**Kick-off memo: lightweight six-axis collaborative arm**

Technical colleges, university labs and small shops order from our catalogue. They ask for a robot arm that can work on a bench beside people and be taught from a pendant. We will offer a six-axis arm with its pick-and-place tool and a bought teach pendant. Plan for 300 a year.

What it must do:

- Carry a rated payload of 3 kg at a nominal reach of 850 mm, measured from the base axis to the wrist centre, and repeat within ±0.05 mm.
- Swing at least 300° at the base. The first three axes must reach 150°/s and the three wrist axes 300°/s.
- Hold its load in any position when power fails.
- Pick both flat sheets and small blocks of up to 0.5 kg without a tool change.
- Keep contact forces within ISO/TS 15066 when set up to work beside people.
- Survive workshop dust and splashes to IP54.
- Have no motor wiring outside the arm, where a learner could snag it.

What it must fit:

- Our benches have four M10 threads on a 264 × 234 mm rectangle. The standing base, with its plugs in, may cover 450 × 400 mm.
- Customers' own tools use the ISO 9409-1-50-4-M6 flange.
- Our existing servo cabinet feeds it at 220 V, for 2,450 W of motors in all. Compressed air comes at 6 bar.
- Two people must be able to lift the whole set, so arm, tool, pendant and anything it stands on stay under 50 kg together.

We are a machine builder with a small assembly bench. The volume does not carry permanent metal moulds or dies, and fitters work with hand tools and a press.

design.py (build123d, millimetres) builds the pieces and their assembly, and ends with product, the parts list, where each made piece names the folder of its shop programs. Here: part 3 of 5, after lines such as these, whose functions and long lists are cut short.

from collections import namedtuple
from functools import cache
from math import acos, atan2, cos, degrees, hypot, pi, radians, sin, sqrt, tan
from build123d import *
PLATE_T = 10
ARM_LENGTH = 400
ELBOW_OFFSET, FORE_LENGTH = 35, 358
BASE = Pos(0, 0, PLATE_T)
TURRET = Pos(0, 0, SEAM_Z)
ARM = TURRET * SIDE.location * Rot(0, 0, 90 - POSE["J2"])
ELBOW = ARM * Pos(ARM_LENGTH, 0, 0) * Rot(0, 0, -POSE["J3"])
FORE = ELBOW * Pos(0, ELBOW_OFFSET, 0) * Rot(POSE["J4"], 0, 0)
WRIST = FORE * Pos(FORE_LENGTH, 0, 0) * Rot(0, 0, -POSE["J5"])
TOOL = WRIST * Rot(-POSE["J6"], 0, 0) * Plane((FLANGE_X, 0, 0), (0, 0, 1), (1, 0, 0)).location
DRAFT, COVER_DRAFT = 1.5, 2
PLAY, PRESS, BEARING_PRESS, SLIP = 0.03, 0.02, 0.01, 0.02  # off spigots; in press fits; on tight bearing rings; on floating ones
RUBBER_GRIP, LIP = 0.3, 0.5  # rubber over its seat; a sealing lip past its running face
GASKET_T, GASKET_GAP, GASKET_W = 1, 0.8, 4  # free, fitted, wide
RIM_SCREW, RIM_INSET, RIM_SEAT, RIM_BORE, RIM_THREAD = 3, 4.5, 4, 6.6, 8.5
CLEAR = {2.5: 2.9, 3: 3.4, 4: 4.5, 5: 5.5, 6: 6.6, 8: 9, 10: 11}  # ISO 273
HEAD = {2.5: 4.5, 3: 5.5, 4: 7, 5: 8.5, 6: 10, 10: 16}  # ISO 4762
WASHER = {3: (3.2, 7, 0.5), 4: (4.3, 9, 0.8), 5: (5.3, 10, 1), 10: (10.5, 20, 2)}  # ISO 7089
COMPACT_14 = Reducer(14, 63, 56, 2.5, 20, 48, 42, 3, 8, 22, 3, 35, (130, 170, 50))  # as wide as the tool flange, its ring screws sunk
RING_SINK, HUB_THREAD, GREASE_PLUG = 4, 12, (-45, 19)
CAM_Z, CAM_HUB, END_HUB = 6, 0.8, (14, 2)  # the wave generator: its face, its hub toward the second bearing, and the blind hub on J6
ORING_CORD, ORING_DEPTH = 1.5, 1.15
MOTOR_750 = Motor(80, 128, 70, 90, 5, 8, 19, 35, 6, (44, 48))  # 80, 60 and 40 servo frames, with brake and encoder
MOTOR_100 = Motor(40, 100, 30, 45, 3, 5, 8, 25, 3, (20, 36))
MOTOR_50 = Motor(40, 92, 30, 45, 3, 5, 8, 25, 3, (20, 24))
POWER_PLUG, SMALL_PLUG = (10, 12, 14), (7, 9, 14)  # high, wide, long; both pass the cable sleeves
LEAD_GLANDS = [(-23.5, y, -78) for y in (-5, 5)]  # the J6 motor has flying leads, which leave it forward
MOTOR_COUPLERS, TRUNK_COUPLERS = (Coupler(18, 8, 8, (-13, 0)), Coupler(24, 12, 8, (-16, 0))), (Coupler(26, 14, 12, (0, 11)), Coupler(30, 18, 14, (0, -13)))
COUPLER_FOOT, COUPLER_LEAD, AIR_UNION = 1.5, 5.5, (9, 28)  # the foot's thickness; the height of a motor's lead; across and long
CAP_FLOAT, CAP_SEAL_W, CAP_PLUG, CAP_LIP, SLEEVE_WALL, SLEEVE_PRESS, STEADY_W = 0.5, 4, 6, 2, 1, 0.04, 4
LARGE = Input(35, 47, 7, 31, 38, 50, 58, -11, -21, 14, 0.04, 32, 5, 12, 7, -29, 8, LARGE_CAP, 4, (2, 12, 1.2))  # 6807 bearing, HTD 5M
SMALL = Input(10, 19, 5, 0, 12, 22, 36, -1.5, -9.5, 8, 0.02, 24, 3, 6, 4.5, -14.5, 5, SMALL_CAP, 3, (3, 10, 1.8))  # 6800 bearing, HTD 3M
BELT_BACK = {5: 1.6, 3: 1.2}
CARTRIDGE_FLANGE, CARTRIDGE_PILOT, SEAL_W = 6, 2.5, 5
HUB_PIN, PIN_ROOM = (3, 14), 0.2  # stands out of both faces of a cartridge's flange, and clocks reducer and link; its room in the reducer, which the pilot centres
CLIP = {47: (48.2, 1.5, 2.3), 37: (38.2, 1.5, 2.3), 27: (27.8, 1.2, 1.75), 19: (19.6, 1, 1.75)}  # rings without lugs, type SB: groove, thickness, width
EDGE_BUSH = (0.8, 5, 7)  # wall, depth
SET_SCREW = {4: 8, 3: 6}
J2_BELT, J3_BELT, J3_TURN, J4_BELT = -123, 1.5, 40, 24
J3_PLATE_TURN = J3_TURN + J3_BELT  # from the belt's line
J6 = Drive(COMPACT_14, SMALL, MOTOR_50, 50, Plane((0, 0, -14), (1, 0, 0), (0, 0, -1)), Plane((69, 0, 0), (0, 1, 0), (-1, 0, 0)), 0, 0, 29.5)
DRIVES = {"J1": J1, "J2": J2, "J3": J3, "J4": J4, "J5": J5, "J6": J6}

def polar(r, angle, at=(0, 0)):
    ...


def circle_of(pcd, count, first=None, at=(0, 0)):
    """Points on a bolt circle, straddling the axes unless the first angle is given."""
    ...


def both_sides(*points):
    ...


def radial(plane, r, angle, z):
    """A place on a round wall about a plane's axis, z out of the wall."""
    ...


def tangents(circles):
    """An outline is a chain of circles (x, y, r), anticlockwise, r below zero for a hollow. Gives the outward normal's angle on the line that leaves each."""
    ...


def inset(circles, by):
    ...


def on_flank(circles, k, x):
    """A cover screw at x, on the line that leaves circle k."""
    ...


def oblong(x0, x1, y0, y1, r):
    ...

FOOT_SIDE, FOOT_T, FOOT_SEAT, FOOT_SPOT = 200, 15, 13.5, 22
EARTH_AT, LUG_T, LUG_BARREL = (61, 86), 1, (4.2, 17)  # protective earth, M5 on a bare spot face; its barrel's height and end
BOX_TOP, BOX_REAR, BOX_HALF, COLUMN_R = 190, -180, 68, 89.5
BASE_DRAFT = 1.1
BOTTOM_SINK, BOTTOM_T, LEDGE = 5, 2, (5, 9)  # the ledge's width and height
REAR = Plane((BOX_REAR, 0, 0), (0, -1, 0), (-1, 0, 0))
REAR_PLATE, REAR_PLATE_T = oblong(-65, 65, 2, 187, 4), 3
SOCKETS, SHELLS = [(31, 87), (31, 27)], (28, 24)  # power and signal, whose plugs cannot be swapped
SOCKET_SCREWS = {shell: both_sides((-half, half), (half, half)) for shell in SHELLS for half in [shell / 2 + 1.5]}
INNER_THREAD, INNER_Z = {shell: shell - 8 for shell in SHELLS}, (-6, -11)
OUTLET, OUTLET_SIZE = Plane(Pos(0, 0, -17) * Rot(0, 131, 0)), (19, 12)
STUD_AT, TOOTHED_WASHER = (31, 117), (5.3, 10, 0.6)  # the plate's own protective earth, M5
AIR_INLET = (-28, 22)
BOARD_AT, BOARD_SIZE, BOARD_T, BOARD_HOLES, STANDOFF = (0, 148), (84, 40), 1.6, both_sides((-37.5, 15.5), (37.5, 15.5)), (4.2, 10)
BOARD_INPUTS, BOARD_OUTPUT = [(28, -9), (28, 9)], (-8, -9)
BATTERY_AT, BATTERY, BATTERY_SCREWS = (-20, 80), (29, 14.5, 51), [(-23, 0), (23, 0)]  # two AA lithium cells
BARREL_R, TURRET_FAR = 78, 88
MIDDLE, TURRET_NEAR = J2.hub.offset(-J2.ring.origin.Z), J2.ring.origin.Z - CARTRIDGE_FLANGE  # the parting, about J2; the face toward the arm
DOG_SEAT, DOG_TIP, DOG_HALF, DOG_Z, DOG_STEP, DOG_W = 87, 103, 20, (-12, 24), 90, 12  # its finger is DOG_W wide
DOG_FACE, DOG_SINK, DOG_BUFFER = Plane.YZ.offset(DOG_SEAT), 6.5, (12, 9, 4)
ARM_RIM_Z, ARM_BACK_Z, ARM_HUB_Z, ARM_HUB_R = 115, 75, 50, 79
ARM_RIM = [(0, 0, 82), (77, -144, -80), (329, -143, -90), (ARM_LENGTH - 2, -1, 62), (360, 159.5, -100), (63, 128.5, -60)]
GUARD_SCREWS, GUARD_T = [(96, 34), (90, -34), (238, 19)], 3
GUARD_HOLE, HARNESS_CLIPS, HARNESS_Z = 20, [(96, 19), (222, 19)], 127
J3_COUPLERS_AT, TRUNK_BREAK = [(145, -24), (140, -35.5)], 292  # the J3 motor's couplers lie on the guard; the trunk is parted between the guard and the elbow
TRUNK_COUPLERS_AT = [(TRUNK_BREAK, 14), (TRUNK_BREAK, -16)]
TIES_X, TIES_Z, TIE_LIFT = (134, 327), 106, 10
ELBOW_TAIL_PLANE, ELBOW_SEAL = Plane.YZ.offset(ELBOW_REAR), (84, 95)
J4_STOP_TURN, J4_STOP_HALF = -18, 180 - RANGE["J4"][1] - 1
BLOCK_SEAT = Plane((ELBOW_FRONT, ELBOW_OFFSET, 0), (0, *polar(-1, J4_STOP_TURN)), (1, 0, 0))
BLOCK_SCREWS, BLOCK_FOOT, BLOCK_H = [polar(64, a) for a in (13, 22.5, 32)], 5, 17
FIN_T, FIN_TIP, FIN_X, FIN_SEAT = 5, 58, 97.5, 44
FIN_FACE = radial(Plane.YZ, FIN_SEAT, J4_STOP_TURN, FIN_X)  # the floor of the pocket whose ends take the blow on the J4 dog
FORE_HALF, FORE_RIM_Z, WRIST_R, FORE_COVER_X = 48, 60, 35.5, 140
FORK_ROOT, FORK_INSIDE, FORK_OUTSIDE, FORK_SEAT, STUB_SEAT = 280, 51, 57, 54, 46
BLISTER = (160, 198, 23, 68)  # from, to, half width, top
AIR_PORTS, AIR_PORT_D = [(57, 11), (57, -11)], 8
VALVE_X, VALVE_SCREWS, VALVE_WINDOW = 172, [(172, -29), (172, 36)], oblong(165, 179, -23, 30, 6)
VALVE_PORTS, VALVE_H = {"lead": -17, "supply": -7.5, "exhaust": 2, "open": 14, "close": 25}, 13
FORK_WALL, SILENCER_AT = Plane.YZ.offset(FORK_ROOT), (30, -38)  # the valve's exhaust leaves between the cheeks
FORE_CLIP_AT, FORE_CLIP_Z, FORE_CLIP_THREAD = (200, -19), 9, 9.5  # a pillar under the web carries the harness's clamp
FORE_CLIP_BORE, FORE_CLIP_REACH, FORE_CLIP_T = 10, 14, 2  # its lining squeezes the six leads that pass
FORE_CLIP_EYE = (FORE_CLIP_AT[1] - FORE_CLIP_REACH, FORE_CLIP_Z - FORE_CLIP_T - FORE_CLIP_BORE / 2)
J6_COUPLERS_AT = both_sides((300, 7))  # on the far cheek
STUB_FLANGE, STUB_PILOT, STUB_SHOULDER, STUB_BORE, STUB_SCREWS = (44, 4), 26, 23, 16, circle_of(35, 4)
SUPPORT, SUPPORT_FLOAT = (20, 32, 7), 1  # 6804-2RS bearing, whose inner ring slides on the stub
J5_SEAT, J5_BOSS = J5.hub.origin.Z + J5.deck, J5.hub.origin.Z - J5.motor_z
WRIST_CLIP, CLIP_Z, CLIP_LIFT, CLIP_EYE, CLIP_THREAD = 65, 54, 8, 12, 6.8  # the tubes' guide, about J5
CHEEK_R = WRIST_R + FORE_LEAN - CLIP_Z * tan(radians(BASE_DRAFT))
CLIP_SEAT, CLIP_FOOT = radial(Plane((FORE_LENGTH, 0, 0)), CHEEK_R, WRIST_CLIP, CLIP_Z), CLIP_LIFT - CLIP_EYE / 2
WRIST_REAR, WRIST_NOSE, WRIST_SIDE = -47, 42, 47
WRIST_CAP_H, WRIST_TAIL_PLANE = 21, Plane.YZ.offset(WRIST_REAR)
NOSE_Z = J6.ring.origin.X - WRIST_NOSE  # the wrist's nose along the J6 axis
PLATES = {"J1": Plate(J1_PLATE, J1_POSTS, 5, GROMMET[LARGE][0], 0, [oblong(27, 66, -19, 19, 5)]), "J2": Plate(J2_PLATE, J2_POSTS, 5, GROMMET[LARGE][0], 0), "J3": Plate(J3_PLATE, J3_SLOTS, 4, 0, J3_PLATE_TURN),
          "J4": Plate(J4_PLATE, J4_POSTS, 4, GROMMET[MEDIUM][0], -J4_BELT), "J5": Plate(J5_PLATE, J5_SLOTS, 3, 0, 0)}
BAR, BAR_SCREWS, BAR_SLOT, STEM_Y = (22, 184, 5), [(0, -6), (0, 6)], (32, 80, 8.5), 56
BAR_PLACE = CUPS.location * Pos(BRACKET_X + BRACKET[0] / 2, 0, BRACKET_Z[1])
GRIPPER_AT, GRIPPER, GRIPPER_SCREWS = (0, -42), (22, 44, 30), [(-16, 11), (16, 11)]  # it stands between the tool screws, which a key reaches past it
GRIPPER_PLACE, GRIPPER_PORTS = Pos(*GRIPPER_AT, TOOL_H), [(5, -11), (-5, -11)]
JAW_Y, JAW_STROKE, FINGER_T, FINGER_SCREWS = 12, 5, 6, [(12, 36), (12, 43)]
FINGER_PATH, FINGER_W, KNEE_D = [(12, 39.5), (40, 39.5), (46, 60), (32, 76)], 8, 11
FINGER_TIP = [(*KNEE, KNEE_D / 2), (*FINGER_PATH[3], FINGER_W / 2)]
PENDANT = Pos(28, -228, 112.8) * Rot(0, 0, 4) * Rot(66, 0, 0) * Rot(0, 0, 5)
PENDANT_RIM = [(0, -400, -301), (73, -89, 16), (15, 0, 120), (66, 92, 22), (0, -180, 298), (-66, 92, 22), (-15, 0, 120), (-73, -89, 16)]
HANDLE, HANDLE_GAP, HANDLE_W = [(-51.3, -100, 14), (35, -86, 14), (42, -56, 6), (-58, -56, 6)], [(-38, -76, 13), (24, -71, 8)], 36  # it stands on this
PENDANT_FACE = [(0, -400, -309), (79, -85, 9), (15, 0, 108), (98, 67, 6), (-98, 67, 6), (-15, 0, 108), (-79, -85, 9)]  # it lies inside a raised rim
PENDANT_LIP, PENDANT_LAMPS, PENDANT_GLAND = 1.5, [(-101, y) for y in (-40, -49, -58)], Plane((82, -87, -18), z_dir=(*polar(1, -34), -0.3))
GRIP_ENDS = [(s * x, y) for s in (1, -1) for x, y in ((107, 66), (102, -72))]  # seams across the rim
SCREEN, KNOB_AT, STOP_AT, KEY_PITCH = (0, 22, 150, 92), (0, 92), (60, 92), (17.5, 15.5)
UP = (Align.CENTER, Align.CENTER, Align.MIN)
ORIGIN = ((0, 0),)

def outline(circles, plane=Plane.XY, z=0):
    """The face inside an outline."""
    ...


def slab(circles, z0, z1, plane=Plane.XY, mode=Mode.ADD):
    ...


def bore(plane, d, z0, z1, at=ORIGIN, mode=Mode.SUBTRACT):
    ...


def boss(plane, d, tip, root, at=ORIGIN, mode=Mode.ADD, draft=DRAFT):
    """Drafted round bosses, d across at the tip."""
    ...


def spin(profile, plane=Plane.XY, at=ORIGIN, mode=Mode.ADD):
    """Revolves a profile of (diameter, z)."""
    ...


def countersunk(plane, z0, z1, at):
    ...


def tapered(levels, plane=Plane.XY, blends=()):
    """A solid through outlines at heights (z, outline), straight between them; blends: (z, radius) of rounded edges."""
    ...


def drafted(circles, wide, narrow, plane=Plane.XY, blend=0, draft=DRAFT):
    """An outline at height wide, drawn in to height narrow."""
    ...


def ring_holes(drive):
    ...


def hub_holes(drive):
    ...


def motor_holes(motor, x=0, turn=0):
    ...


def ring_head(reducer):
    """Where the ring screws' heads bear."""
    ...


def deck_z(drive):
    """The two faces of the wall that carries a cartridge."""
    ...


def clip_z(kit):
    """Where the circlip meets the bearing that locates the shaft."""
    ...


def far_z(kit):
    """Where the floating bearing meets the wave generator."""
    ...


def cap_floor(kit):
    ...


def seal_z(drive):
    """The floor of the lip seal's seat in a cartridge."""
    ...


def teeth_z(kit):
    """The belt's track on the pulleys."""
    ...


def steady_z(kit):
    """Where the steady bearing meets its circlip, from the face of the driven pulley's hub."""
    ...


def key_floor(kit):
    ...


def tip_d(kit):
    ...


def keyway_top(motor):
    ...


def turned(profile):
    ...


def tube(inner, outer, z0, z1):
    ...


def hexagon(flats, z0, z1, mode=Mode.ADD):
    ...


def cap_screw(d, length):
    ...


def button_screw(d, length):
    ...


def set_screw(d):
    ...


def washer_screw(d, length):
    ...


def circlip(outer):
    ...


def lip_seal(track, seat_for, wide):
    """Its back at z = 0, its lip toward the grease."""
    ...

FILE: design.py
def edge_bush(j):
    """Lines the mouth of a bearing cap, where the harness leaves the sleeve and bends away"""
    hole, (wall, deep, brim) = DRIVES[j].input.cap.sleeve - 2 * SLEEVE_WALL, EDGE_BUSH
    bore_d, d = hole - 2 * wall, hole + RUBBER_GRIP
    return RING[j] * Pos(0, 0, DRIVES[j].reducer.length + CAP_PLUG) * turned([(bore_d, -deep), (d, -deep), (d, -1), (hole + 2, 0), (hole + brim, 0), (hole + brim, wall), (hole + 2, wall), (bore_d, -1)])


def oring_bore(reducer):
    return reducer.mouth + 3


@cache
def oring(reducer):
    with BuildPart() as part:
        Torus((oring_bore(reducer) + ORING_CORD) / 2, ORING_CORD / 2)
    return part.part


# ================================================================ bought units
def rollers(reducer, gap=0):
    z, half = (reducer.proud + reducer.length - 3.3) / 2 + (2 if reducer is COMPACT_14 else 0), (reducer.ring_pcd - reducer.hub - CLEAR[reducer.ring_screw]) / 2 - 1
    half = min(half, 4)
    return [(reducer.hub + gap, z - half), (reducer.hub + 2 * half + gap, z), (reducer.hub + gap, z + half)]


def oring_groove(reducer, face, way):
    # the size 14 units have no groove, and are bedded in liquid gasket
    if reducer.size > 14:
        d = oring_bore(reducer) - 0.4
        spin([(d, face), (d + 4.2, face), (d + 4.2, face + way * ORING_DEPTH), (d, face + way * ORING_DEPTH)], mode=Mode.SUBTRACT)


@cache
def circular_spline(reducer):
    top = reducer.length - 3.3
    with BuildPart() as part:
        spin([(reducer.mouth, 0.3), (reducer.mouth + 0.6, 0), (reducer.hub, 0), *rollers(reducer), (reducer.hub, top), (reducer.mouth, top)])
        bore(Plane.XY, reducer.hub_screw, 0, HUB_THREAD, circle_of(reducer.hub_pcd, reducer.count))
        if reducer.size > 14:
            bore(Plane.XY, HUB_PIN[0] + PIN_ROOM, 0, 5, [(reducer.hub_pcd / 2, 0)])
        oring_groove(reducer, 0, 1)
    return part.part


@cache
def flexspline(reducer):
    top, ring, cup, holes = reducer.length, reducer.ring - PLAY, reducer.mouth - 0.4, circle_of(reducer.ring_pcd, reducer.count)
    with BuildPart() as part:
        spin([(reducer.hub + 0.2, reducer.proud), (ring - 0.6, reducer.proud), (ring, reducer.proud + 0.3), (ring, top - 0.3), (ring - 0.6, top), (cup - 1, top), (cup - 1, CAM_Z - 1),
              (cup, CAM_Z - 1), (cup, top - 3), (reducer.hub + 0.2, top - 3), *reversed(rollers(reducer, 0.2))])
        bore(Plane.XY, CLEAR[reducer.ring_screw], 0, top, holes)
        if reducer is COMPACT_14:
            bore(Plane.XY, 5, 0, ring_head(reducer), holes)
            spin([(2.4, -0.6), (3.6, -0.6), (3.6, 1), (2.4, 1)], radial(Plane.XY, ring / 2, *GREASE_PLUG), mode=Mode.SUBTRACT)
        oring_groove(reducer, top, -1)
    return part.part


def wave_generator(drive):
    kit, d, top = drive.input, drive.reducer.mouth - 1.5, CAM_Z + drive.input.cam
    return turned([(kit.shaft, CAM_Z + 0.3), (kit.shaft + 0.6, CAM_Z), (d, CAM_Z), (d, top), (kit.shaft + 3, top), (kit.shaft + 3, far_z(kit)), (kit.shaft, far_z(kit))])


SHAFT_END = J6.motor_z - J6.motor.shaft_length


def keyed_wave_generator():
    """J6's slides onto the motor's shaft, and a screw draws its blind hub against the shaft's end."""
    (hub, thick), hole, d, top = END_HUB, J6.motor.shaft + SLIP, J6.reducer.mouth - 1.5, CAM_Z + SMALL.cam
    with BuildPart() as part:
        spin([(CLEAR[3], SHAFT_END - thick), (hub, SHAFT_END - thick), (hub, CAM_Z), (d, CAM_Z), (d, top), (hole + 0.6, top), (hole, top - 0.3), (hole, SHAFT_END), (CLEAR[3], SHAFT_END)])
        with Locations((0, 0, SHAFT_END)):
            Box(keyway_top(J6.motor), J6.motor.key, top, align=(Align.MIN, Align.CENTER, Align.MIN), mode=Mode.SUBTRACT)
    return part.part


def motor_plugs(motor):
    """Middle and size of the power plug and of the encoder plug."""
    return [((-motor.frame / 2 - size[0] / 2, y, -f * motor.length), size) for y, f, size in ((7, 0.55, POWER_PLUG if motor.frame > 40 else SMALL_PLUG), (-7, 0.86, SMALL_PLUG))]


@cache
def servo_motor(motor):
    half, (rotor, stack), brake = motor.frame / 2, motor.rotor, -0.76 * motor.length
    with BuildPart() as part:
        with BuildSketch() as square:
            Rectangle(motor.frame, motor.frame)
            Circle(motor.pcd / 2 + 1.2 * motor.screw, mode=Mode.INTERSECT)
        extrude(amount=brake)
        with BuildSketch(Plane.XY.offset(-motor.flange)):
            with PolarLocations(motor.pcd / 2 + 10, 4, 45):
                SlotOverall(20 + HEAD[motor.screw] + 1.5, HEAD[motor.screw] + 1.5)
        extrude(amount=-motor.length, mode=Mode.SUBTRACT)
        spin([(0, brake), (0.9 * motor.frame, brake), (0.9 * motor.frame, 3 - motor.length), (0.9 * motor.frame - 6, -motor.length), (0, -motor.length)])
        bore(Plane.XY, motor.pilot, 0, 2.5, mode=Mode.ADD)
        bore(Plane.XY, CLEAR[motor.screw], -motor.flange, 0, motor_holes(motor))
        bore(Plane.XY, motor.shaft + 0.1, 8 - motor.length, 2.5)
        bore(Plane.XY, rotor + 1, -motor.flange - 7.9, -motor.flange - 8.1 - stack)
        if motor is MOTOR_50:
            with Locations(*[(x + 2, y, z) for x, y, z in LEAD_GLANDS]):
                Box(10, 7, 10, align=(Align.CENTER, Align.CENTER, Align.MAX))
        else:
            for (x, y, z), (high, wide, long) in motor_plugs(motor):
                with Locations((x + 3, y, z)):
                    Box(high + 6, wide, long)
    return part.part


def key_top(motor):
    return keyway_top(motor) - (0.3 if motor.key > 3 else 0.2)


@cache
def servo_rotor(motor):
    (rotor, stack), d, front = motor.rotor, motor.shaft, -motor.flange - 8
    with BuildPart() as part:
        spin([(0, 9 - motor.length), (d, 9 - motor.length), (d, front - stack), (rotor, front - stack), (rotor, front), (d, front), (d, motor.shaft_length - 0.5), (d - 1, motor.shaft_length), (0, motor.shaft_length)])
        with Locations((0, 0, 6)):
            Box(key_top(motor), motor.key, motor.shaft_length - 6.6, align=(Align.MIN, Align.CENTER, Align.MIN))
        if motor is MOTOR_50:
            bore(Plane.XY, 3, motor.shaft_length - 8, motor.shaft_length)
    return part.part


def belt_length(drive):
    return 2 * drive.centres + drive.input.teeth * drive.input.pitch


def belt(drive):
    kit, r = drive.input, tip_d(drive.input) / 2
    spots = [x * kit.pitch for x in range(int(drive.centres / kit.pitch)) if 0.75 * r < x * kit.pitch < drive.centres - 0.75 * r]
    with BuildPart() as part:
        with BuildSketch(Plane.XY.offset(teeth_z(kit)[0] + 0.5)):
            add(outline([(0, 0, r + BELT_BACK[kit.pitch]), (drive.centres, 0, r + BELT_BACK[kit.pitch])]))
            add(outline([(0, 0, r), (drive.centres, 0, r)]), mode=Mode.SUBTRACT)
            with Locations(*both_sides(*[(x, r - 0.1 * kit.pitch) for x in spots])):
                Circle(0.28 * kit.pitch)
        extrude(amount=kit.belt)
    return part.part


def socket(shell):
    half, back, inner, (step, end) = shell / 2 + 5, shell - 6.4, INNER_THREAD[shell], INNER_Z
    with BuildPart() as part:
        slab(oblong(-half, half, -half, half, 3), 0, 3)
        spin([(0, end), (inner, end), (inner, step), (back, step), (back, 0), (shell, 0), (shell, 16), (shell - 4, 16), (shell - 4, 5), (0, 5)])
        bore(Plane.XY, CLEAR[3], 0, 3, SOCKET_SCREWS[shell])
    return part.part


def inner_plug(shell):
    ring, inner, (step, end), (outlet, long), knee = shell - 3, INNER_THREAD[shell], INNER_Z, OUTLET_SIZE, OUTLET.origin.Z
    with BuildPart() as part:
        spin([(0, step - 0.5), (ring, step - 0.5), (ring, end - 2), (outlet + 1, end - 2), (outlet + 1, knee - 4), (outlet - 5, knee - 8), (0, knee - 8)])
        bore(OUTLET, outlet, 0, long, mode=Mode.ADD)
        bore(Plane.XY, inner, step, end)
    return part.part


@cache
def coupler(size):
    long, wide, high, foot = size
    with BuildPart() as part:
        slab(oblong(-long / 2, long / 2, -wide / 2, wide / 2, 1), 0, high)
        slab(oblong(-5, 3, -2, 2, 0.5), high, high + 1.5)
        slab([(0, 0, 3.5), (*foot, 3.5)], 0, COUPLER_FOOT)
        bore(Plane.XY, CLEAR[3], 0, COUPLER_FOOT, [foot])
    return part.part


def forearm_clip():
    """A cushioned steel band, drawn shut round the harness by its screw; z = 0 is its seat."""
    middle, half = (-FORE_CLIP_REACH, -FORE_CLIP_BORE / 2 - FORE_CLIP_T), 5
    with BuildPart() as part:
        slab(oblong(-half, half, -FORE_CLIP_REACH - 1, half, 1), -FORE_CLIP_T, 0)
        bore(Plane.YZ, FORE_CLIP_BORE + 2 * FORE_CLIP_T - 0.4, -half - 1, half + 1, [middle], Mode.ADD)
        bore(Plane.YZ, FORE_CLIP_BORE, -half - 1, half + 1, [middle])
        bore(Plane.XY, CLEAR[4], -FORE_CLIP_T, 0)
    return part.part


def plug(shell):
    ring = shell + 6
    with BuildPart() as part:
        spin([(0, 5), (shell - 4.4, 5), (shell - 4.4, 16), (shell, 16), (shell, 6.5), (ring - 1, 6.5), (ring, 7), (ring, 29), (ring - 2, 31), (shell, 31), (shell, 34), (22, 54), (20, 54), (20, 56), (22, 56), (22, 63), (18, 64), (0, 64)])
        slab(oblong(-3, 3, -14.5, 14.5, 1), 56, 63)
        bore(Plane.YZ, 4.6, -4, 5, [(y, 59.5) for y in (-12, 12)], Mode.ADD)
        with BuildSketch(Plane.XY.offset(17)):
            with PolarLocations(ring / 2 + 0.2, 24):
                Circle(0.8)
        extrude(amount=11, mode=Mode.SUBTRACT)
    return part.part


def silencer():
    """Push-in for 4 mm tube behind the wall, sintered bronze before it."""
    with BuildPart() as part:
        hexagon(10, 0, 3)
        spin([(0, -9), (AIR_PORT_D, -9), (AIR_PORT_D, 3), (6, 7), (0, 7)])
        bore(Plane.XY, 4.2, -9, 4)
    return part.part


@cache
def bulkhead_fitting():
    """Push-in union for 4 mm tube."""
    with BuildPart() as part:
        hexagon(10, 0, 6)
        spin([(0, -9), (AIR_PORT_D, -9), (AIR_PORT_D, 0), (9, 0), (9, 8), (7, 8), (7, 10), (0, 10)])
        bore(Plane.XY, 4.2, -9, 10)
    return part.part


def stub_bush():
    """Four slit fingers with a barb that catches behind the stub. One slit runs right through, so that the bush opens over the leads once their plugs have passed."""
    low, high, d = -STUB_FLANGE[1], J5_SEAT - WRIST_SIDE + SUPPORT[2], STUB_BORE - 0.1
    with BuildPart() as part:
        spin([(d - 1, low - 1), (d + 4, low - 1), (d + 4, low), (d, low), (d, high - 0.4), (d + 1, high + 0.1), (d + 1, high + 0.4), (d - 1, high + 2), (d - 2, high + 2), (d - 2, low)])
        with Locations((0, 0, high - 10)), PolarLocations(0, 2, 45, 180):
            Box(2 * d, 1.5, 13, align=UP, mode=Mode.SUBTRACT)
        with PolarLocations(d / 2, 1, 45):
            Box(d, 1.5, 2 * high, mode=Mode.SUBTRACT)
    return part.part


@cache
def earth_lug():
    high, end = LUG_BARREL
    with BuildPart() as part:
        slab([(0, 0, 5), (0, 7, 2.5)], 0, LUG_T)
        slab(oblong(-2, 2, 6, 9.5, 0.5), 0, high)
        bore(Plane.XZ, 5, -6, -end, [(0, high)], Mode.ADD)
        bore(Plane.XY, WASHER[5][0], 0, LUG_T)
    return part.part


def battery():
    with BuildPart() as part:
        with BuildSketch(Plane.XZ):
            with Locations((0, BATTERY[1] / 2)):
                RectangleRounded(*BATTERY[:2], 6)
        extrude(amount=BATTERY[2] / 2, both=True)
    return part.part


def air_valve():
    with BuildPart() as part:
        slab(oblong(VALVE_X - 9, VALVE_X + 9, -24, 31, 1), 0, VALVE_H)
        slab(oblong(VALVE_X - 5, VALVE_X + 5, -33, 39.5, 3), 0, 4)
        bore(Plane.XY, CLEAR[3], 0, 4, VALVE_SCREWS)
        bore(Plane.XY, 8, -5, 0, [(VALVE_X, y) for y in VALVE_PORTS.values()], Mode.ADD)
    return part.part


@cache
def harness_clip():
    lift = HARNESS_Z - ARM_RIM_Z - GUARD_T
    with BuildPart() as part:
        slab(oblong(-13.4, 13.4, 0, 2 * lift, lift - 0.5), -5, 5, Plane.YZ)
        slab(oblong(0, 24, 0, 2, 0.4), -5, 5, Plane.YZ)
        slab(oblong(-12.2, 12.2, 1.2, 2 * lift - 1.2, lift - 1.7), -5, 5, Plane.YZ, Mode.SUBTRACT)
        bore(Plane.XY, CLEAR[3], 0, 2, [(0, HARNESS_CLIPS[0][1])])
    return part.part


def gripper_body():
    (thick, wide, high), rail = GRIPPER, JAW_Y + 5
    with BuildPart() as part:
        slab(oblong(-thick / 2, thick / 2, -wide / 2, wide / 2, 2), 0, high)
        slab(oblong(-20.5, 20.5, GRIPPER_SCREWS[0][1] - 5, GRIPPER_SCREWS[0][1] + 5, 3), 0, 5)
        bore(Plane.XY, CLEAR[4], 0, 5, GRIPPER_SCREWS)
        with Locations(*[(0, y, high - 6) for y in (rail - 7.5, 7.5 - rail)]):
            Box(14.1, 10 + JAW_STROKE, 3.05, align=UP, mode=Mode.SUBTRACT)
            Box(8.1, 10 + JAW_STROKE, 6, align=UP, mode=Mode.SUBTRACT)
        bore(Plane.XY, 7, -5, 0, GRIPPER_PORTS, Mode.ADD)
    return part.part


@cache
def gripper_jaw():
    high, lug = GRIPPER[2], FINGER_T / 2
    with BuildPart() as part:
        with BuildSketch(Plane.XZ.offset(-JAW_Y)):
            half = [(7, high - 6), (7, high - 3), (4, high - 3), (4, high + 0.3)]
            Polygon(*half, (lug, high + 0.3), (lug, high + 17), (-lug, high + 17), (-lug, high + 0.3), *[(-x, z) for x, z in reversed(half)], align=None)
        extrude(amount=5, both=True)
        bore(Plane.YZ, 3, -lug, lug, FINGER_SCREWS)
    return part.part


FINGER_WAY = (Vector(FINGER_PATH[3]) - Vector(FINGER_PATH[2])).normalized()


@cache
def finger_cap():
    tip = Vector(FINGER_PATH[3])
    with BuildPart() as part:
        with BuildSketch(Plane.XY.offset(-1.5)):
            with Locations(Location(tip - FINGER_WAY * 3.5, degrees(atan2(FINGER_WAY.Y, FINGER_WAY.X)))):
                RectangleRounded(18, FINGER_W + 4.4, 1)
        extrude(amount=FINGER_T + 3)
        slab(FINGER_TIP, RUBBER_GRIP, FINGER_T - RUBBER_GRIP, mode=Mode.SUBTRACT)
    return part.part


@cache
def suction_stem():
    with BuildPart() as part:
        spin([(0, -41), (7, -41), (7, -39), (9, -39), (9, -24), (6, -24), (6, -14), (8, -14), (8, 16), (6, 16), (6, 29), (7.6, 29), (7.6, 36), (0, 36)])
        hexagon(12, -5, 0)
        hexagon(9, -28, -23)
        bore(Plane.XY, 2.5, -41, 36)
    return part.part


@cache
def suction_cup():
    return turned([(7.3, 29), (12, 29), (13, 36), (11, 38), (24, 44), (24, 45), (22, 45), (7, 39), (3, 39), (3, 36), (7.3, 36)])


@cache
def nut(d, flats, high):
    with BuildPart() as part:
        hexagon(flats, 0, high)
        bore(Plane.XY, d, 0, high)
    return part.part


def vacuum_ejector():
    return turned([(6.1, 0), (11, 0), (11, 3), (14, 3), (14, 16), (10, 16), (10, 28), (14, 28), (14, 62), (11, 62), (11, 66), (6.1, 66)])


def air_filter():
    return turned([(6.1, 0), (10, 0), (10, 3), (14, 3), (14, 7), (20, 9), (20, 20), (15, 20), (15, 21), (17, 21), (17, 39), (15, 39), (15, 40), (20, 40), (20, 46), (13, 49), (13, 53), (6.1, 53)])


def y_fitting():
    with BuildPart() as part:
        spin([(0, 0), (11, 0), (11, 3), (14, 3), (14, 18), (0, 18)])
        bore(Plane.XY, 11, 14, 34, [(-5, 0), (5, 0)], Mode.ADD)
        slab([(4, 12, 3), (10, 12, 3)], -2, 2, Plane.YZ)
        bore(Plane.YZ, 3.2, -2, 2, [(10, 12)])
        bore(Plane.XY, 6.1, 0, 18)
        bore(Plane.XY, 4.1, 16, 34, [(-5, 0), (5, 0)])
    return part.part


def tube_clip(d):
    with BuildPart() as part:
        slab(oblong(-6, 6, -6, 6, 1), 0, 1.5)
        Box(5, 3, TIE_LIFT, align=UP)
        bore(Plane.YZ, d + 2.4, -2.5, 2.5, [(0, TIE_LIFT)], Mode.ADD)
        bore(Plane.YZ, d - 0.2, -3, 3, [(0, TIE_LIFT)])
        with Locations((0, 0, TIE_LIFT)):
            Box(6, 0.9 * d, d, align=UP, mode=Mode.SUBTRACT)
    return part.part


def bundle_clip():
    """Its foot is screwed to the rim of the fork's cheek. Its two straps are loose eyes: the four tubes slide through them, and draw on their bows."""
    lean = tan(radians(BASE_DRAFT))
    with BuildPart() as part:
        slab(oblong(-7.5, 7.5, -4.5, 4.5, 1), -1, CLIP_FOOT)
        for x in (-7, 4):
            bore(Plane.YZ, CLIP_EYE + 2.4, x, x + 3, [(0, CLIP_LIFT)], Mode.ADD)
        bore(Plane.YZ, CLIP_EYE - 0.2, -7, 7, [(0, CLIP_LIFT)])
        spin([(0, -5), (2 * (CHEEK_R - 5 * lean), -5), (2 * (CHEEK_R + 5 * lean), 5), (0, 5)], Plane.XZ, [(0, -CHEEK_R)], Mode.SUBTRACT)
        countersunk(Plane.XY, CLIP_FOOT, -1, ORIGIN)
    return part.part


@cache
def cable_tie():
    with BuildPart() as part:
        add(tube(9.6, 11.6, -1.25, 1.25))
        slab(oblong(-2, 2, 5.2, 8.5, 0.5), -2, 2)
    return part.part


def pendant_case():
    lip = PENDANT_LIP
    with BuildPart() as part:
        slab(HANDLE, -HANDLE_W / 2, HANDLE_W / 2, Plane.YZ)
        slab(HANDLE_GAP, -HANDLE_W / 2, HANDLE_W / 2, Plane.YZ, Mode.SUBTRACT)
        add(tapered([(-42, inset(PENDANT_RIM, 9)), (-28, PENDANT_RIM), (-6, PENDANT_RIM), (lip, inset(PENDANT_RIM, 4))], blends=[(lip, 4), (-42, 4)]))
        add(drafted(oblong(-70, 70, -72, 60, 25), -41, -62, blend=8, draft=15))
        boss(Plane.XY, 37, 2, -20, [KNOB_AT, STOP_AT], draft=8)
        spin([(0, 0), (19, 0), (19, 16), (16, 16), (13, 38), (0, 38)], PENDANT_GLAND)
        slab(PENDANT_FACE, 0, lip, mode=Mode.SUBTRACT)
        x, y, wide, high = SCREEN
        slab(oblong(x - wide / 2, x + wide / 2, y - high / 2, y + high / 2, 1), -2.5, 0, mode=Mode.SUBTRACT)
        bore(Plane.XY, 2.5, -0.6, 0, PENDANT_LAMPS)
        for x, y in GRIP_ENDS:
            slab(oblong(x - 14, x + 14, y - 0.6, y + 0.6, 0.5), 0, lip, mode=Mode.SUBTRACT)
        slab([(-72, 88, 11), (-42, 88, 11), (-27, 88, 3)], 0, lip + 1)
        slab(oblong(-40, -38.5, 76, 100, 0.5), lip + 0.2, lip + 1, mode=Mode.SUBTRACT)
    return part.part


def pendant_screen():
    x, y, wide, high = SCREEN
    with BuildPart() as part:
        slab(oblong(x - wide / 2, x + wide / 2, y - high / 2, y + high / 2, 1), -2.5, -1)
    return part.part


@cache
def keypad(columns, rows):
    across, down = KEY_PITCH
    with BuildPart() as part:
        Box(columns * across - 3, rows * down - 2, 0.3, align=UP)
        with BuildSketch():
            with GridLocations(across, down, columns, rows):
                RectangleRounded(across - 2.5, down - 1.5, 2)
                with Locations((-4.5, 4.5)):
                    Circle(1.1, mode=Mode.SUBTRACT)
        extrude(amount=1.2)
    return part.part


def pendant_knob():
    with BuildPart() as part:
        spin([(0, 2), (32, 2), (31, 10), (22, 13), (0, 13)])
        with BuildSketch(Plane.XY.offset(5)):
            with PolarLocations(16.3, 14):
                Circle(1.8)
        extrude(amount=9, mode=Mode.SUBTRACT)
        with Locations((0, 0, 9)), PolarLocations(12.5, 14):
            Box(7, 0.9, 4, align=UP, mode=Mode.SUBTRACT)
    return part.part


def stop_button():
    return turned([(0, 2), (20, 2), (20, 12), (30, 12), (30, 19), (26, 23), (14, 25), (0, 25)])


# ================================================================ places
FLIP = Rot(180, 0, 0)
LINKS = ["base", "turret", "upper arm", "elbow", "forearm", "wrist", "flange"]
FRAME = dict(zip(LINKS, (BASE, TURRET, ARM, ELBOW, FORE, WRIST, TOOL)))
BEFORE, AFTER = dict(zip(DRIVES, LINKS)), dict(zip(DRIVES, LINKS[1:]))
HUB = {j: FRAME[(AFTER if j == "J6" else BEFORE)[j]] * d.hub.location for j, d in DRIVES.items()}
RING = {j: FRAME[(BEFORE if j == "J6" else AFTER)[j]] * d.ring.location for j, d in DRIVES.items()}
BELTED, HOLLOW = ("J1", "J2", "J3", "J4", "J5"), ("J1", "J2", "J3", "J4")
PLATE = {j: HUB[j] * Pos(0, 0, DRIVES[j].motor_z - (DRIVES[j].input.plate if j in ("J3", "J5") else 0)) for j in BELTED}
ROTOR = {j: HUB[j] * Pos(DRIVES[j].centres, 0, DRIVES[j].motor_z) * (FLIP if j in ("J3", "J5") else Pos()) for j in BELTED}
ROTOR["J6"] = RING["J6"] * Pos(0, 0, J6.motor_z) * FLIP
MOTOR = {j: ROTOR[j] * Rot(0, 0, {"J3": -J3_PLATE_TURN, "J4": -J4_BELT, "J6": 90}.get(j, 0)) for j in DRIVES}
PANEL = BASE * REAR.location * Pos(0, 0, GASKET_GAP)
PANEL_OUT = PANEL * Pos(0, 0, REAR_PLATE_T)
BOARD = PANEL_OUT * Pos(*BOARD_AT, -STANDOFF[1]) * Rot(0, 180, 0)
STRAP = PANEL * Pos(*BATTERY_AT, 0) * Rot(0, 180, 0)
RIM = {"bottom": BASE * Pos(0, 0, BOTTOM_SINK) * FLIP, "turret": TURRET * MIDDLE.location * Pos(0, 0, -TURRET_FAR) * FLIP, "arm": ARM * Pos(0, 0, ARM_RIM_Z), "elbow": ELBOW * ELBOW_TAIL_PLANE.location * FLIP,
       "near": FORE * Pos(0, 0, FORE_RIM_Z), "far": FORE * FLIP * Pos(0, 0, FORE_RIM_Z), "wrist": WRIST * WRIST_TAIL_PLANE.location * FLIP}
LID = {name: rim * Pos(0, 0, GASKET_GAP) for name, rim in RIM.items()}
EARTH = BASE * Pos(*EARTH_AT, FOOT_SEAT)
STUD = PANEL * Pos(*STUD_AT) * FLIP
STUD_LUG = STUD * Pos(0, 0, TOOTHED_WASHER[2]) * Rot(0, 0, 90)
STUB = FORE * Pos(FORE_LENGTH, 0, -J5_SEAT)
GRIP = TOOL * GRIPPER_PLACE
JAWS = [GRIP, GRIP * Rot(0, 0, 180)]
FINGERS = [jaw * Plane.YZ.offset(-FINGER_T / 2).location for jaw in JAWS]
STEMS = [TOOL * BAR_PLACE * Pos(0, y, 0) for y in (STEM_Y, -STEM_Y)]
BUFFERS = [TURRET * Plane(((DOG_STEP + DOG_TIP) / 2, s * DOG_W / 2, DOG_Z[0] + DOG_BUFFER[1] / 2), (1, 0, 0), (0, -s, 0)).location for s in (1, -1)]
BLOCK, FIN = ELBOW * BLOCK_SEAT.location, FORE * FIN_FACE.location
BUFFERS += [BLOCK * Rot(0, 0, s * J4_STOP_HALF) * Plane((FIN_TIP - 3.5, -s * (FIN_T / 2 + DOG_BUFFER[2]), BLOCK_H - DOG_BUFFER[0] / 2), (0, 0, 1), (0, -s, 0)).location for s in (1, -1)]
FORE_CLIP, BUNDLE_CLIP = FORE * Pos(*FORE_CLIP_AT, FORE_CLIP_Z), FORE * CLIP_SEAT.location
COUPLERS = {"J3": [RIM["arm"] * Pos(*at, GUARD_T) for at in J3_COUPLERS_AT], "trunk": [RIM["arm"] * Pos(*at) for at in TRUNK_COUPLERS_AT], "J6": [FORE * Pos(*at, -FORK_OUTSIDE) * Rot(0, 180, 0) for at in J6_COUPLERS_AT]}


def point(frame, *xyz):
    return (frame * Pos(*xyz)).position


def way(frame, *xyz):
    return (point(frame, *xyz) - frame.position).normalized()


def heads(frame, z, points):
    """Screws with their heads at z, on the plus side."""
    return [frame * Pos(x, y, z) for x, y in points]


def heads_under(frame, z, points):
    return [p * FLIP for p in heads(frame, z, points)]


def along(a, b):
    return Plane(a, z_dir=b - a).location


def on_arm_flank(x):
    """A place on the upper arm's drafted back: x along the arm, z out of the wall."""
    normal, lean = tangents(ARM_RIM)[4], radians(DRAFT)
    out = RIM_INSET - (ARM_RIM_Z - TIES_Z) * tan(lean)
    origin = (*polar(out, degrees(normal), on_flank(ARM_RIM, 4, x)), TIES_Z)
    return ARM * Plane(origin, (sin(normal), -cos(normal), 0), (*polar(cos(lean), degrees(normal)), -sin(lean))).location


def ring_screws(j):
    reducer = DRIVES[j].reducer
    return [p * cap_screw(reducer.ring_screw, reducer.screw_length + (NOSE_Z - reducer.length if j == "J6" else 0)) for p in heads_under(RING[j], ring_head(reducer), ring_holes(DRIVES[j]))]

def hub_screws(j):
    drive = DRIVES[j]
    return [p * cap_screw(drive.reducer.hub_screw, 25 if drive.input is LARGE else 20) for p in heads_under(HUB[j], deck_z(drive)[1], hub_holes(drive))]


def orings(j):
    reducer, z = DRIVES[j].reducer, ORING_DEPTH - ORING_CORD / 2
    return [HUB[j] * Pos(0, 0, z) * oring(reducer), RING[j] * Pos(0, 0, reducer.length - z) * oring(reducer)]


def bearings(ring, *joints):
    return [HUB[j] * Pos(0, 0, clip_z(kit)) * ring(kit.shaft, kit.outer, kit.width) for j in joints for kit in [DRIVES[j].input]]


def cap_bearings(ring, *joints):
    return [HUB[j] * Pos(0, 0, far_z(kit)) * ring(kit.shaft, kit.cap.outer, kit.cap.width) for j in joints for kit in [DRIVES[j].input]]


def steady_bearings(ring, *joints):
    return [driven_place(j) * Pos(0, 0, steady_z(kit)) * ring(kit.cap.sleeve, kit.cap.steady_outer, STEADY_W) for j in joints for kit in [DRIVES[j].input]]


def lip_seals(*joints):
    return [HUB[j] * Pos(0, 0, seal_z(DRIVES[j])) * lip_seal(kit.collar, kit.seal, SEAL_W) for j in joints for kit in [DRIVES[j].input]]


def cap_seals(*joints):
    return [RING[j] * Pos(0, 0, cap_floor(kit)) * FLIP * lip_seal(kit.shaft, kit.cap.seal, CAP_SEAL_W) for j in joints for kit in [DRIVES[j].input]]


def circlips(*joints):
    return [HUB[j] * Pos(0, 0, clip_z(kit) - CLIP[kit.outer][1]) * circlip(kit.outer) for j in joints for kit in [DRIVES[j].input]]


def steady_circlips(*joints):
    return [driven_place(j) * Pos(0, 0, steady_z(kit)) * FLIP * circlip(kit.cap.steady_outer) for j in joints for kit in [DRIVES[j].input]]


def driven_place(j):
    return HUB[j] * Pos(0, 0, DRIVES[j].input.face)


def driver_place(j):
    return HUB[j] * Pos(DRIVES[j].centres, 0, teeth_z(DRIVES[j].input)[0]) * FLIP


def set_screws(*joints):
    """For each joint the driven pulley's, then the motor pulley's, each on its key."""
    places = lambda j, d: ((driven_place(j), key_floor(d.input) + d.input.key[0]), (driver_place(j), key_top(d.motor)))
    return [p * Pos(r + SET_SCREW[kit.set_screw], 0, kit.pulley_hub / 2) * Rot(0, 90, 0) * set_screw(kit.set_screw) for j in joints for kit in [DRIVES[j].input] for p, r in places(j, DRIVES[j])]


def motor_screws(*joints):
    return [p * cap_screw(m.screw, {MOTOR_750: 16, MOTOR_100: 10}.get(m, 12)) for j in joints for m in [DRIVES[j].motor] for p in heads_under(MOTOR[j], -m.flange, motor_holes(m))]


def plate_screw(plate):
    return plate.screw, 16 if plate.screw == 5 else 12


def plate_screws(j):
    return [p * washer_screw(*plate_screw(PLATES[j])) for p in heads_under(PLATE[j], -WASHER[PLATES[j].screw][2], PLATES[j].slots)]


def sleeve_place(j):
    return RING[j] * Pos(0, 0, DRIVES[j].reducer.length + CAP_PLUG - CAP_LIP)


def coupler_screws():
    return [place * Pos(*size.foot, COUPLER_FOOT) * button_screw(3, 6) for name, places in COUPLERS.items() for place, size in zip(places, TRUNK_COUPLERS if name == "trunk" else MOTOR_COUPLERS)]


def cover_screws(lid, cover):
    return [p * cap_screw(RIM_SCREW, cover.seat + 8) for p in heads(LID[lid], cover.seat, cover.screws)]


# ================================================================ harness and air
def corners(link, *points):
    """Corners (x, y, z, bend radius) of a way, in a link's own coordinates."""
    return [(link, point(FRAME[link], *p[:3]), p[3] if len(p) > 3 else 0) for p in points]


def on(link, frame, *points):
    return [(link, point(frame, *p[:3]), p[3] if len(p) > 3 else 0) for p in points]


def turn_at(a, b, c):
    """Directions in and out of corner b, the angle between them, and the way to the bend's centre."""
    u, v = (b - a).normalized(), (c - b).normalized()
    angle = acos(max(-1, min(1, u.dot(v))))
    return u, v, angle, (v - u * u.dot(v)).normalized() if angle > 1e-3 else Vector()


def lane(path, shift):
    """A way beside a path, which keeps its place in the bundle through every bend."""
    out = [(path[0][0], path[0][1] + shift, 0)]
    for (_, a, _), (link, b, r), (_, c, _) in zip(path, path[1:], path[2:]):
        u, v, angle, inward = turn_at(a, b, c)
        depth = shift.dot(inward)
        out.append((link, b + shift - u * (depth * tan(angle / 2)), r - depth))
        shift += (inward * (cos(angle) - 1) - u * sin(angle)) * depth
    return out + [(path[-1][0], path[-1][1] + shift, 0)]


def cable(d, finish, path):
    """Straight runs joined by arcs; a corner without a radius takes the widest that fits."""
    stations = [(path[0][0], path[0][1], (path[1][1] - path[0][1]).normalized())]
    for k, ((_, a, _), (link, b, r), (_, c, after)) in enumerate(zip(path, path[1:], path[2:])):
        u, v, angle, inward = turn_at(a, b, c)
        if angle < 0.01:
            stations.append((link, b, u))
            continue
        reach = r * tan(angle / 2) if r > 1 else min((b - stations[-1][1]).length, (c - b).length * (1 if k == len(path) - 3 else 0.5))
        r = reach / tan(angle / 2)
        for t in (0, angle / 2, angle):
            stations.append((link, b - u * reach + u * (r * sin(t)) + inward * (r * (1 - cos(t))), u * cos(t) + inward * sin(t)))
    stations.append((path[-1][0], path[-1][1], (path[-1][1] - path[-2][1]).normalized()))
    kept = [s for s, after in zip(stations, stations[1:]) if (s[1] - after[1]).length > 1.5] + stations[-1:]
    return {"d": d, "finish": finish, "through": [[link, [round(c, 2) for c in p], [round(c, 3) for c in u]] for link, p, u in kept]}


# The trunk, from the middle of the upper arm down to the base, and out through a bow of slack to the clip in the forearm.
TRUNK_DOWN = [*corners("upper arm", (140, 0, HARNESS_Z), (0, 0, HARNESS_Z, 26), (0, 0, 95)),
              *on("turret", HUB["J2"], (0, 0, -46), (0, 0, -80, 25), (0, -48, -81, 25), (108, -49, -67, 40)), *corners("turret", (0, 0, 48, 25), (0, 0, 20)), *corners("base", (0, 0, 138))]
TRUNK_OUT = [*corners("upper arm", (140, 0, HARNESS_Z), (ARM_LENGTH, 0, HARNESS_Z, 19), (ARM_LENGTH, 0, 104)),
             *corners("elbow", (0, 0, 42), (0, 0, 16, 18), (-8, 44, 14, 18), (24, ELBOW_OFFSET, 0, 22), (52, ELBOW_OFFSET, 0)),
             *corners("forearm", (124, 0, 0), (152, 0, 0, 22), (184, *FORE_CLIP_EYE, 22), (218, *FORE_CLIP_EYE))]
LANES = {"air": (0, 0), **{name: polar(5, 360 * (k + 0.5) / 7) for k, name in enumerate(("J6 encoder", "J5 encoder", "J6 power", "J5 power", "valve", "J4 power", "J4 encoder"))},
         "J3 power": polar(8.3, 206), "J3 encoder": polar(8, 154), "J2 power": polar(9.2, 51), "J2 encoder": polar(8.2, 309)}
CLAMP_LANES = {"valve": (0, 0), **dict(zip(("J6 encoder", "J5 encoder", "J6 power", "J5 power", "air"), circle_of(6.6, 5, 0)))}  # drawn together in the forearm's clamp
LANE_GROUPS, LOOP_X, LOOP_Y = [(2.8, 1.4), (-2, -0.6)], 58, 53  # the middles of the encoders' lanes and of the others; the loop in the base
CABLE_D = {"J1 power": 6, "J2 power": 6, "J3 power": 4.5, "J4 power": 4.5, "valve": 3}


def from_panel(name, k):
    """From the k-th pin group of an inner plug past the J1 motor, and round a loop in the column that lets the connector plate come 120 off."""
    if name == "air":
        x, z = AIR_INLET
        return corners("base", (BOX_REAR + 5, -x, z), (-164, -x, z, 13), (-146, LOOP_Y, z, 13), (LOOP_X, LOOP_Y, 14, 20), (LOOP_X, 0, 14, 20))
    (x, z), (u, v) = SOCKETS["power" not in name], polar(6.2, 60 * k) if k < 6 else (0, 0)
    outlet = PANEL_OUT * Pos(x, z) * OUTLET.location
    middle = on("base", outlet, (0, 0, OUTLET_SIZE[1]), (0, 0, (LOOP_Y - x) / OUTLET.z_dir.X, 25)) + corners("base", (LOOP_X, -LOOP_Y, z, 26), (LOOP_X, 0, z, 21), (0, 0, z))
    return lane(middle, point(outlet, u, v, 0) - outlet.position)[:-1]


def coupler_end(j, power, side, run=0, r=0):
    """Where a motor's lead meets its coupler, or a corner so far from there; side is -1 at the foot."""
    return on(BEFORE["J3" if j == "J3" else "J5"], COUPLERS[j][power], (side * (MOTOR_COUPLERS[power].long / 2 + run), 0, COUPLER_LEAD, r))


def trunk_break(name, side):
    """From the trunk's couplers, or from the air's union, back into a lane; side is 1 toward the elbow."""
    y, z, power = LANES[name][0], HARNESS_Z + LANES[name][1], "encoder" not in name
    if name == "air":
        return corners("upper arm", (TRUNK_BREAK + 2 * side, y, z), (TRUNK_BREAK + side * AIR_UNION[1] / 2, y, z))
    size, (u, v) = TRUNK_COUPLERS[power], LANE_GROUPS[power]
    pin = TRUNK_COUPLERS_AT[power][1] + y - u, ARM_RIM_Z + size.high / 2 + LANES[name][1] - v
    return corners("upper arm", (TRUNK_BREAK + side * size.long / 2, *pin), (TRUNK_BREAK + 24 * side, *pin, 25), (TRUNK_BREAK + 54 * side, y, z, 25))


def harness_ways(name, k):
    """A lead's runs, from plug to plug."""
    j, power = name[:2], "power" in name
    start = from_panel(name, k)
    height = start[-1][1].Z - PLATE_T
    if j in DRIVES:
        (px, py, pz), (high, wide, long) = motor_plugs(DRIVES[j].motor)[not power]
        face = px - high / 2
    if j == "J1":
        y, back, r = start[1][1].Y, *((56, 19) if power else (height, 13))
        return [start[:2] + corners("base", (18, y, height, r), (18, -20, back, r), (-22, -20, back, 20)) + on("base", MOTOR[j], (face - 12, py, pz, 20), (face, py, pz))]
    shift = lambda lanes: point(ARM, 0, *lanes[name]) - ARM.position
    down, out = lane(TRUNK_DOWN, shift(LANES))[:0:-1], lane(TRUNK_OUT, shift(LANES))
    foot = down[0][1]
    path = start + corners("base", (foot.X, foot.Y, height, 18)) + down
    if j == "J2":
        x, y, _ = point(TURRET.inverse(), *down[1][1])
        past = [(39, -44, -44, 20), (-88, -47, -49, 20), (-88, py, pz, 20)] if power else [(40, -52, 5, 20), (-90, -56, -10, 20), (-90, py, pz, 20)]
        return [path[:-7] + corners("turret", (x, y, 55 if power else 60, 20)) + on("turret", MOTOR[j], *past, (face, py, pz))]
    if j == "J3":
        x, y = (px - 1, py) if power else (px - 9, 0)
        tail = coupler_end(j, power, 1) + coupler_end(j, power, 1, 1.5 if power else 4, 14)
        top = point(MOTOR[j].inverse(), *tail[0][1]).Z
        return [path + corners("upper arm", (106, LANES[name][0], HARNESS_Z + LANES[name][1], 14)) + coupler_end(j, power, -1, 9, 14) + coupler_end(j, power, -1),
                tail + on("upper arm", MOTOR[j], (x, y, top, 14), (x, y, -8, 20), (px, py, -34, 20), (px, py, pz + long / 2))]
    path, beyond = path + trunk_break(name, -1)[::-1], trunk_break(name, 1)
    if j == "J4":
        x, y, _ = point(ELBOW.inverse(), *out[3][1])
        return [path, beyond + out[1:4] + corners("elbow", (x, y, 19, 15)) + on("elbow", MOTOR[j], (px, -25 if power else -37, pz, 15), (px, py - wide / 2, pz))]
    beyond += out[1:-2] + lane(TRUNK_OUT, shift(CLAMP_LANES))[-2:]
    _, y, z = point(FORE.inverse(), *beyond[-1][1])
    if j == "J5":
        return [path, beyond + corners("forearm", (232, y, z, 13)) + on("forearm", MOTOR[j], (px, 30, pz, 13), (px, py + wide / 2, pz))]
    if j == "J6":
        return [path, beyond + corners("forearm", (232, y, z, 13), (238, y, -FORK_OUTSIDE - COUPLER_LEAD, 13)) + coupler_end(j, power, 1, 18, 13) + coupler_end(j, power, 1)]
    port = VALVE_PORTS["lead" if name == "valve" else "supply"]
    return [path, beyond + corners("forearm", (236, y, z, 13), (236, y, 32, 13), (196, y, 32, 13), (VALVE_X, port, 32, 13), (VALVE_X, port, J5_BOSS - 5))]


def flying_leads():
    """From the couplers under the far cover through the stub to the J6 motor."""
    leads = []
    for power, ((_, y), (gx, gy, gz), finish) in enumerate(zip(J6_COUPLERS_AT, LEAD_GLANDS[::-1], ("green plastic", "orange plastic"))):
        side = y / 3
        leads.append(cable(4, finish, [*coupler_end("J6", power, -1), *corners("forearm", (322, y, -FORK_OUTSIDE - COUPLER_LEAD, 13), (338, side, -74, 13), (FORE_LENGTH, side, -74, 13), (FORE_LENGTH, side, -56)),
                                       *corners("wrist", (0, side, -46), (0, side, gx, 13), (-24, 0.8 * y, gx, 20)), *on("wrist", MOTOR["J6"], (gx, gy, gz))]))
    return leads


WIRES = [*[f"{j} power" for j in DRIVES], "valve", *[f"{j} encoder" for j in DRIVES], "air"]
TIES = [on_arm_flank(x) for x in TIES_X]
EJECTOR = along(point(TIES[0], -22, 0, TIE_LIFT), point(TIES[0], 0, 0, TIE_LIFT))
FILTER, WYE = [ELBOW * Plane((*at, 160), (0, 0, -1), (*polar(1, angle), 0)).location for at, angle in (((-1, 30), 39), ((59, 75.5), 27))]
# The four tubes to the tool, from the guide on the fork back to the tie in their bow, and on to the tie beside the wrist.
BOW = on("forearm", BUNDLE_CLIP, (0, 0, CLIP_LIFT), (13, 0, CLIP_LIFT, 22), (44, 0, CLIP_LIFT + 13, 26)) + corners("forearm", (347, 67, 210, 30), (306, 107, 148))
DROP = on("forearm", BUNDLE_CLIP, (0, 0, CLIP_LIFT), (-34, 0, CLIP_LIFT, 30)) + corners("wrist", (59, 46, 10))
# Between the Y fitting and that first tie the black tubes hang in a loop, which is their slack for the three wrist axes
SLACK_LOOP, SLACK_GAP = [(198, 128, 15), (240, 154, 25)], 3.5
TUBE_TIES = [along(run[-1][1], run[-2][1]) for run in (BOW, DROP)]


def from_bow(shift, run):
    """A tube's way through the tie in the bow to the guide, from a corner so far before the tie."""
    path = lane(BOW, shift)[::-1]
    return [("forearm", path[0][1] - way(TUBE_TIES[0], 0, 0, 1) * run, 0), *path]


def air_lines():
    clear = [cable(6, "clear", [*corners("base", (-223, 5, -6), (-230, 0, 120), (-196, -88, 160), (-125, -96, 192)), *corners("turret", (-55, -108, 36), (-10, -128, 100)),
                                *corners("upper arm", (-25, 76, 140), (35, 79, 138)), *on("upper arm", EJECTOR, (0, 0, -30), (0, 0, 0), (0, 0, 14))]),
             cable(6, "clear", [*on("upper arm", EJECTOR, (0, 0, 52), (0, 0, 66)), *on("upper arm", TIES[1], (-10, 0, TIE_LIFT), (25, 0, TIE_LIFT, 40)), *corners("upper arm", (388, 52, 156)), *on("elbow", FILTER, (0, 0, -36), (0, 0, 0), (0, 0, 14))]),
             cable(6, "clear", [*on("elbow", FILTER, (0, 0, 39), (0, 0, 53), (0, 0, 59)), *on("elbow", WYE, (0, 0, -6), (0, 0, 0), (0, 0, 14))])]
    black, blue = [], []
    for k, s in enumerate((1, -1)):
        outer, inner = [point(BUNDLE_CLIP, 0, 2 * s, z) - BUNDLE_CLIP.position for z in (2, -2)]
        tail = (lane(DROP, outer)[1:2] + on("flange", TOOL, (50, -34, -28), (94, 20, -26), (48, 60, -34)) if k == 0 else
                lane(DROP, outer)[1:] + corners("wrist", (73, 48, -11)) + on("flange", TOOL, (10, -80, 0), (58, -76, -2), (73, -69, -45), (30, -62, -43)))
        black.append(cable(4, "black rubber", [*on("elbow", WYE, (-5 * s, 0, 22), (-5 * s, 0, 34), (-5 * s, 0, 56)),
                                               *corners("forearm", *[(x, y + SLACK_GAP * s, z) for x, y, z in SLACK_LOOP]), *from_bow(outer, 60), *tail, *on("flange", STEMS[k], (0, 0, -62), (0, 0, -41))]))
        (y, z), port = AIR_PORTS[k], VALVE_PORTS[("close", "open")[k]]
        blue.append(cable(4, "#1c3a8c plastic", [*corners("forearm", (VALVE_X, port, J5_BOSS - 5), (VALVE_X, port, z, 13), (VALVE_X, y, z, 13), (BLISTER[1] + 10, y, z),
                                                         (234 + 12 * k, y, z)), *from_bow(inner, 74 - 22 * k), *lane(DROP, inner)[1:],
                                                 *on("flange", GRIP, (*GRIPPER_PORTS[k], -24), (*GRIPPER_PORTS[k], -5))]))
    y, z = SILENCER_AT
    exhaust = corners("forearm", (VALVE_X, VALVE_PORTS["exhaust"], J5_BOSS - 5), (VALVE_X, VALVE_PORTS["exhaust"], 32, 13), (204, y, 32, 13), (226, y, 32, 13), (250, y, z, 13), (FORK_ROOT - 4, y, z))
    return clear + black + blue + [cable(4, "#1c3a8c plastic", exhaust)]


def outside_cables():
    ends = [point(PANEL_OUT, *at, 64) for at in SOCKETS]
    power = [("base", p, 0) for p in (ends[0], ends[0] + Vector(-26, 0, 0), Vector(-250, -84, 55), Vector(-203, -116, 7.2), Vector(-200, -160, 7.2))]
    signal = [("base", p, 0) for p in (ends[1], ends[1] + Vector(-34, 0, 0), Vector(-305, 20, 7), Vector(-280, 120, 7))]
    lead = [("base", p, 0) for p in (*[point(PENDANT * PENDANT_GLAND.location, 0, 0, z) for z in (38, 49)], Vector(232, -250, 6), Vector(295, -135, 6), Vector(440, 205, 6))]
    earth = [*on("base", EARTH, (0, LUG_BARREL[1], LUG_BARREL[0]), (0, 45, LUG_BARREL[0])), *corners("base", (EARTH_AT[0], 160, 4), (40, 195, -7.9), (-60, 230, -7.9))]
    air = [*on("base", PANEL_OUT, (*AIR_INLET, 2), (*AIR_INLET, 36)), *corners("base", (-228, 70, -7.9), (-215, 170, -7.9))]
    return [cable(14, "black rubber", power), cable(11, "black rubber", signal), cable(10, "black rubber", lead), cable(4, "green plastic", earth), cable(4, "clear", air)]


def panel_leads():
    """From the pack to the board, from the board to the inner signal plug, from its brake pins to the motors' cables, and from the power socket's earth to the stud."""
    u, v = BOARD_INPUTS[0]
    pack = [[*on("base", STRAP, (x, BATTERY[2] / 2, 7), (x, 36, 7), (x, 44, 15)), *on("base", BOARD, (u + s, v, 14), (u + s, v, BOARD_T))] for x, s in ((6, -1), (10, 1))]
    (x, high), (_, low), hood, knee, back = *SOCKETS, OUTLET_SIZE[0] / 2 + 0.5, OUTLET.origin.Z, INNER_Z[0] + 1.4
    out = on("base", BOARD, (*BOARD_OUTPUT, BOARD_T), (*BOARD_OUTPUT, 15, 9)) + on("base", PANEL_OUT, (x - 24, high, -24, 20), (x - 24, low, knee, 12), (x - hood, low, knee))
    brakes = on("base", PANEL_OUT, (x, low + hood, knee), (x - 6, (low + high) / 2, knee), (x, high - hood, knee))
    earth = on("base", STUD_LUG, (0, LUG_BARREL[1], LUG_BARREL[0]), (0, 26, LUG_BARREL[0] + 1, 8)) + on("base", PANEL_OUT, (x - 26, high, back - 2, 8), (x - 10.8, high, back))
    return [cable(1.4, "red plastic", pack[0]), cable(1.4, "black plastic", pack[1]), cable(3, "grey plastic", out), cable(4, "grey plastic", brakes), cable(2.6, "green plastic", earth)]


# ================================================================ order of assembly
def many(name, count, first=1):
    return [f"{name}-{k}" for k in range(first, first + count)]


def put(copies, frame=Location(), direction=(0, 0, 1), travel=40):
    return {"put": [copies] if isinstance(copies, str) else copies, "from": [round(c, 5) for c in way(frame, *direction)], "travel": travel}


def put_under(copies, frame, travel=40):
    return put(copies, frame, (0, 0, -1), travel)


def first(*copies):
    return {"put": list(copies)}


def group(name, *steps):
    return {"group": name, "steps": list(steps)}


KIT = {"J1": ("Large", 1), "J2": ("Large", 2), "J3": ("Medium", 1), "J4": ("Medium", 2), "J5": ("Small", 1)}
GROMMETS = {"J1": ["Large grommet-1"], "J2": ["Large grommet-2"], "J4": ["Medium grommet-1"]}
WATTS = {"J1": (750, 1), "J2": (750, 2), "J3": (400, 1), "J4": (400, 2), "J5": (100, 1), "J6": (50, 1)}


def kit_copy(j, piece):
    return f"{KIT[j][0]} {piece}-{KIT[j][1]}"


def kit_copies(j, piece, count):
    return many(f"{KIT[j][0]} {piece}", count, count * (KIT[j][1] - 1) + 1)


def motor_copies(j):
    return [f"Servo {part} {WATTS[j][0]} W-{WATTS[j][1]}" for part in ("motor", "rotor")]


def reducer_copies(j):
    return [f"{j} {part}-1" for part in ("circular spline", "flexspline", "wave generator")]


def slot_copies(j):
    return many(f"{j} plate screw", len(PLATES[j].slots))


def rings(j, bearing):
    return [kit_copy(j, f"{bearing} {ring} ring") for ring in ("inner", "outer")]


def cartridge_group(j):
    """The whole input set is built at the bench, each press backed by the shaft."""
    shaft = group(f"{j} shaft", first(kit_copy(j, "input shaft")), put(f"{j} wave generator-1", HUB[j], travel=30), put(rings(j, "cap bearing"), HUB[j], travel=20))
    pulley_steps = [put_under(kit_copy(j, "driven pulley"), HUB[j])]
    if j in HOLLOW:
        pulley_steps = [group(f"{j} pulley", first(kit_copy(j, "driven pulley")), put_under(rings(j, "steady bearing"), HUB[j], 10), put_under(kit_copy(j, "steady circlip"), HUB[j], 10)),
                        put_under(f"@{j} pulley", HUB[j])]
    return group(f"{j} cartridge", first(f"{j} cartridge-1"), *([put(f"{j} hub pin-1", HUB[j], travel=15)] if j in HOLLOW else []), put(kit_copy(j, "lip seal"), HUB[j], travel=10), put_under(rings(j, "bearing"), HUB[j], 30),
                 put_under(kit_copy(j, "circlip"), HUB[j], 10), shaft, put(f"@{j} shaft", HUB[j], travel=60), put(kit_copy(j, "key"), HUB[j], (1, 0, 0), 45),
                 *pulley_steps, put(kit_copies(j, "set screw, thread lock", 2)[0], HUB[j], (1, 0, 0), 25))


def motor_group(j):
    return group(f"{j} motor", first(*motor_copies(j)), put(kit_copy(j, "motor pulley"), ROTOR[j]), put(kit_copies(j, "set screw, thread lock", 2)[1], driver_place(j), (1, 0, 0), 45),
                 put(f"{j} motor plate-1", ROTOR[j], travel=50), put_under(many(f"{j} motor screw", 4), MOTOR[j], 130))
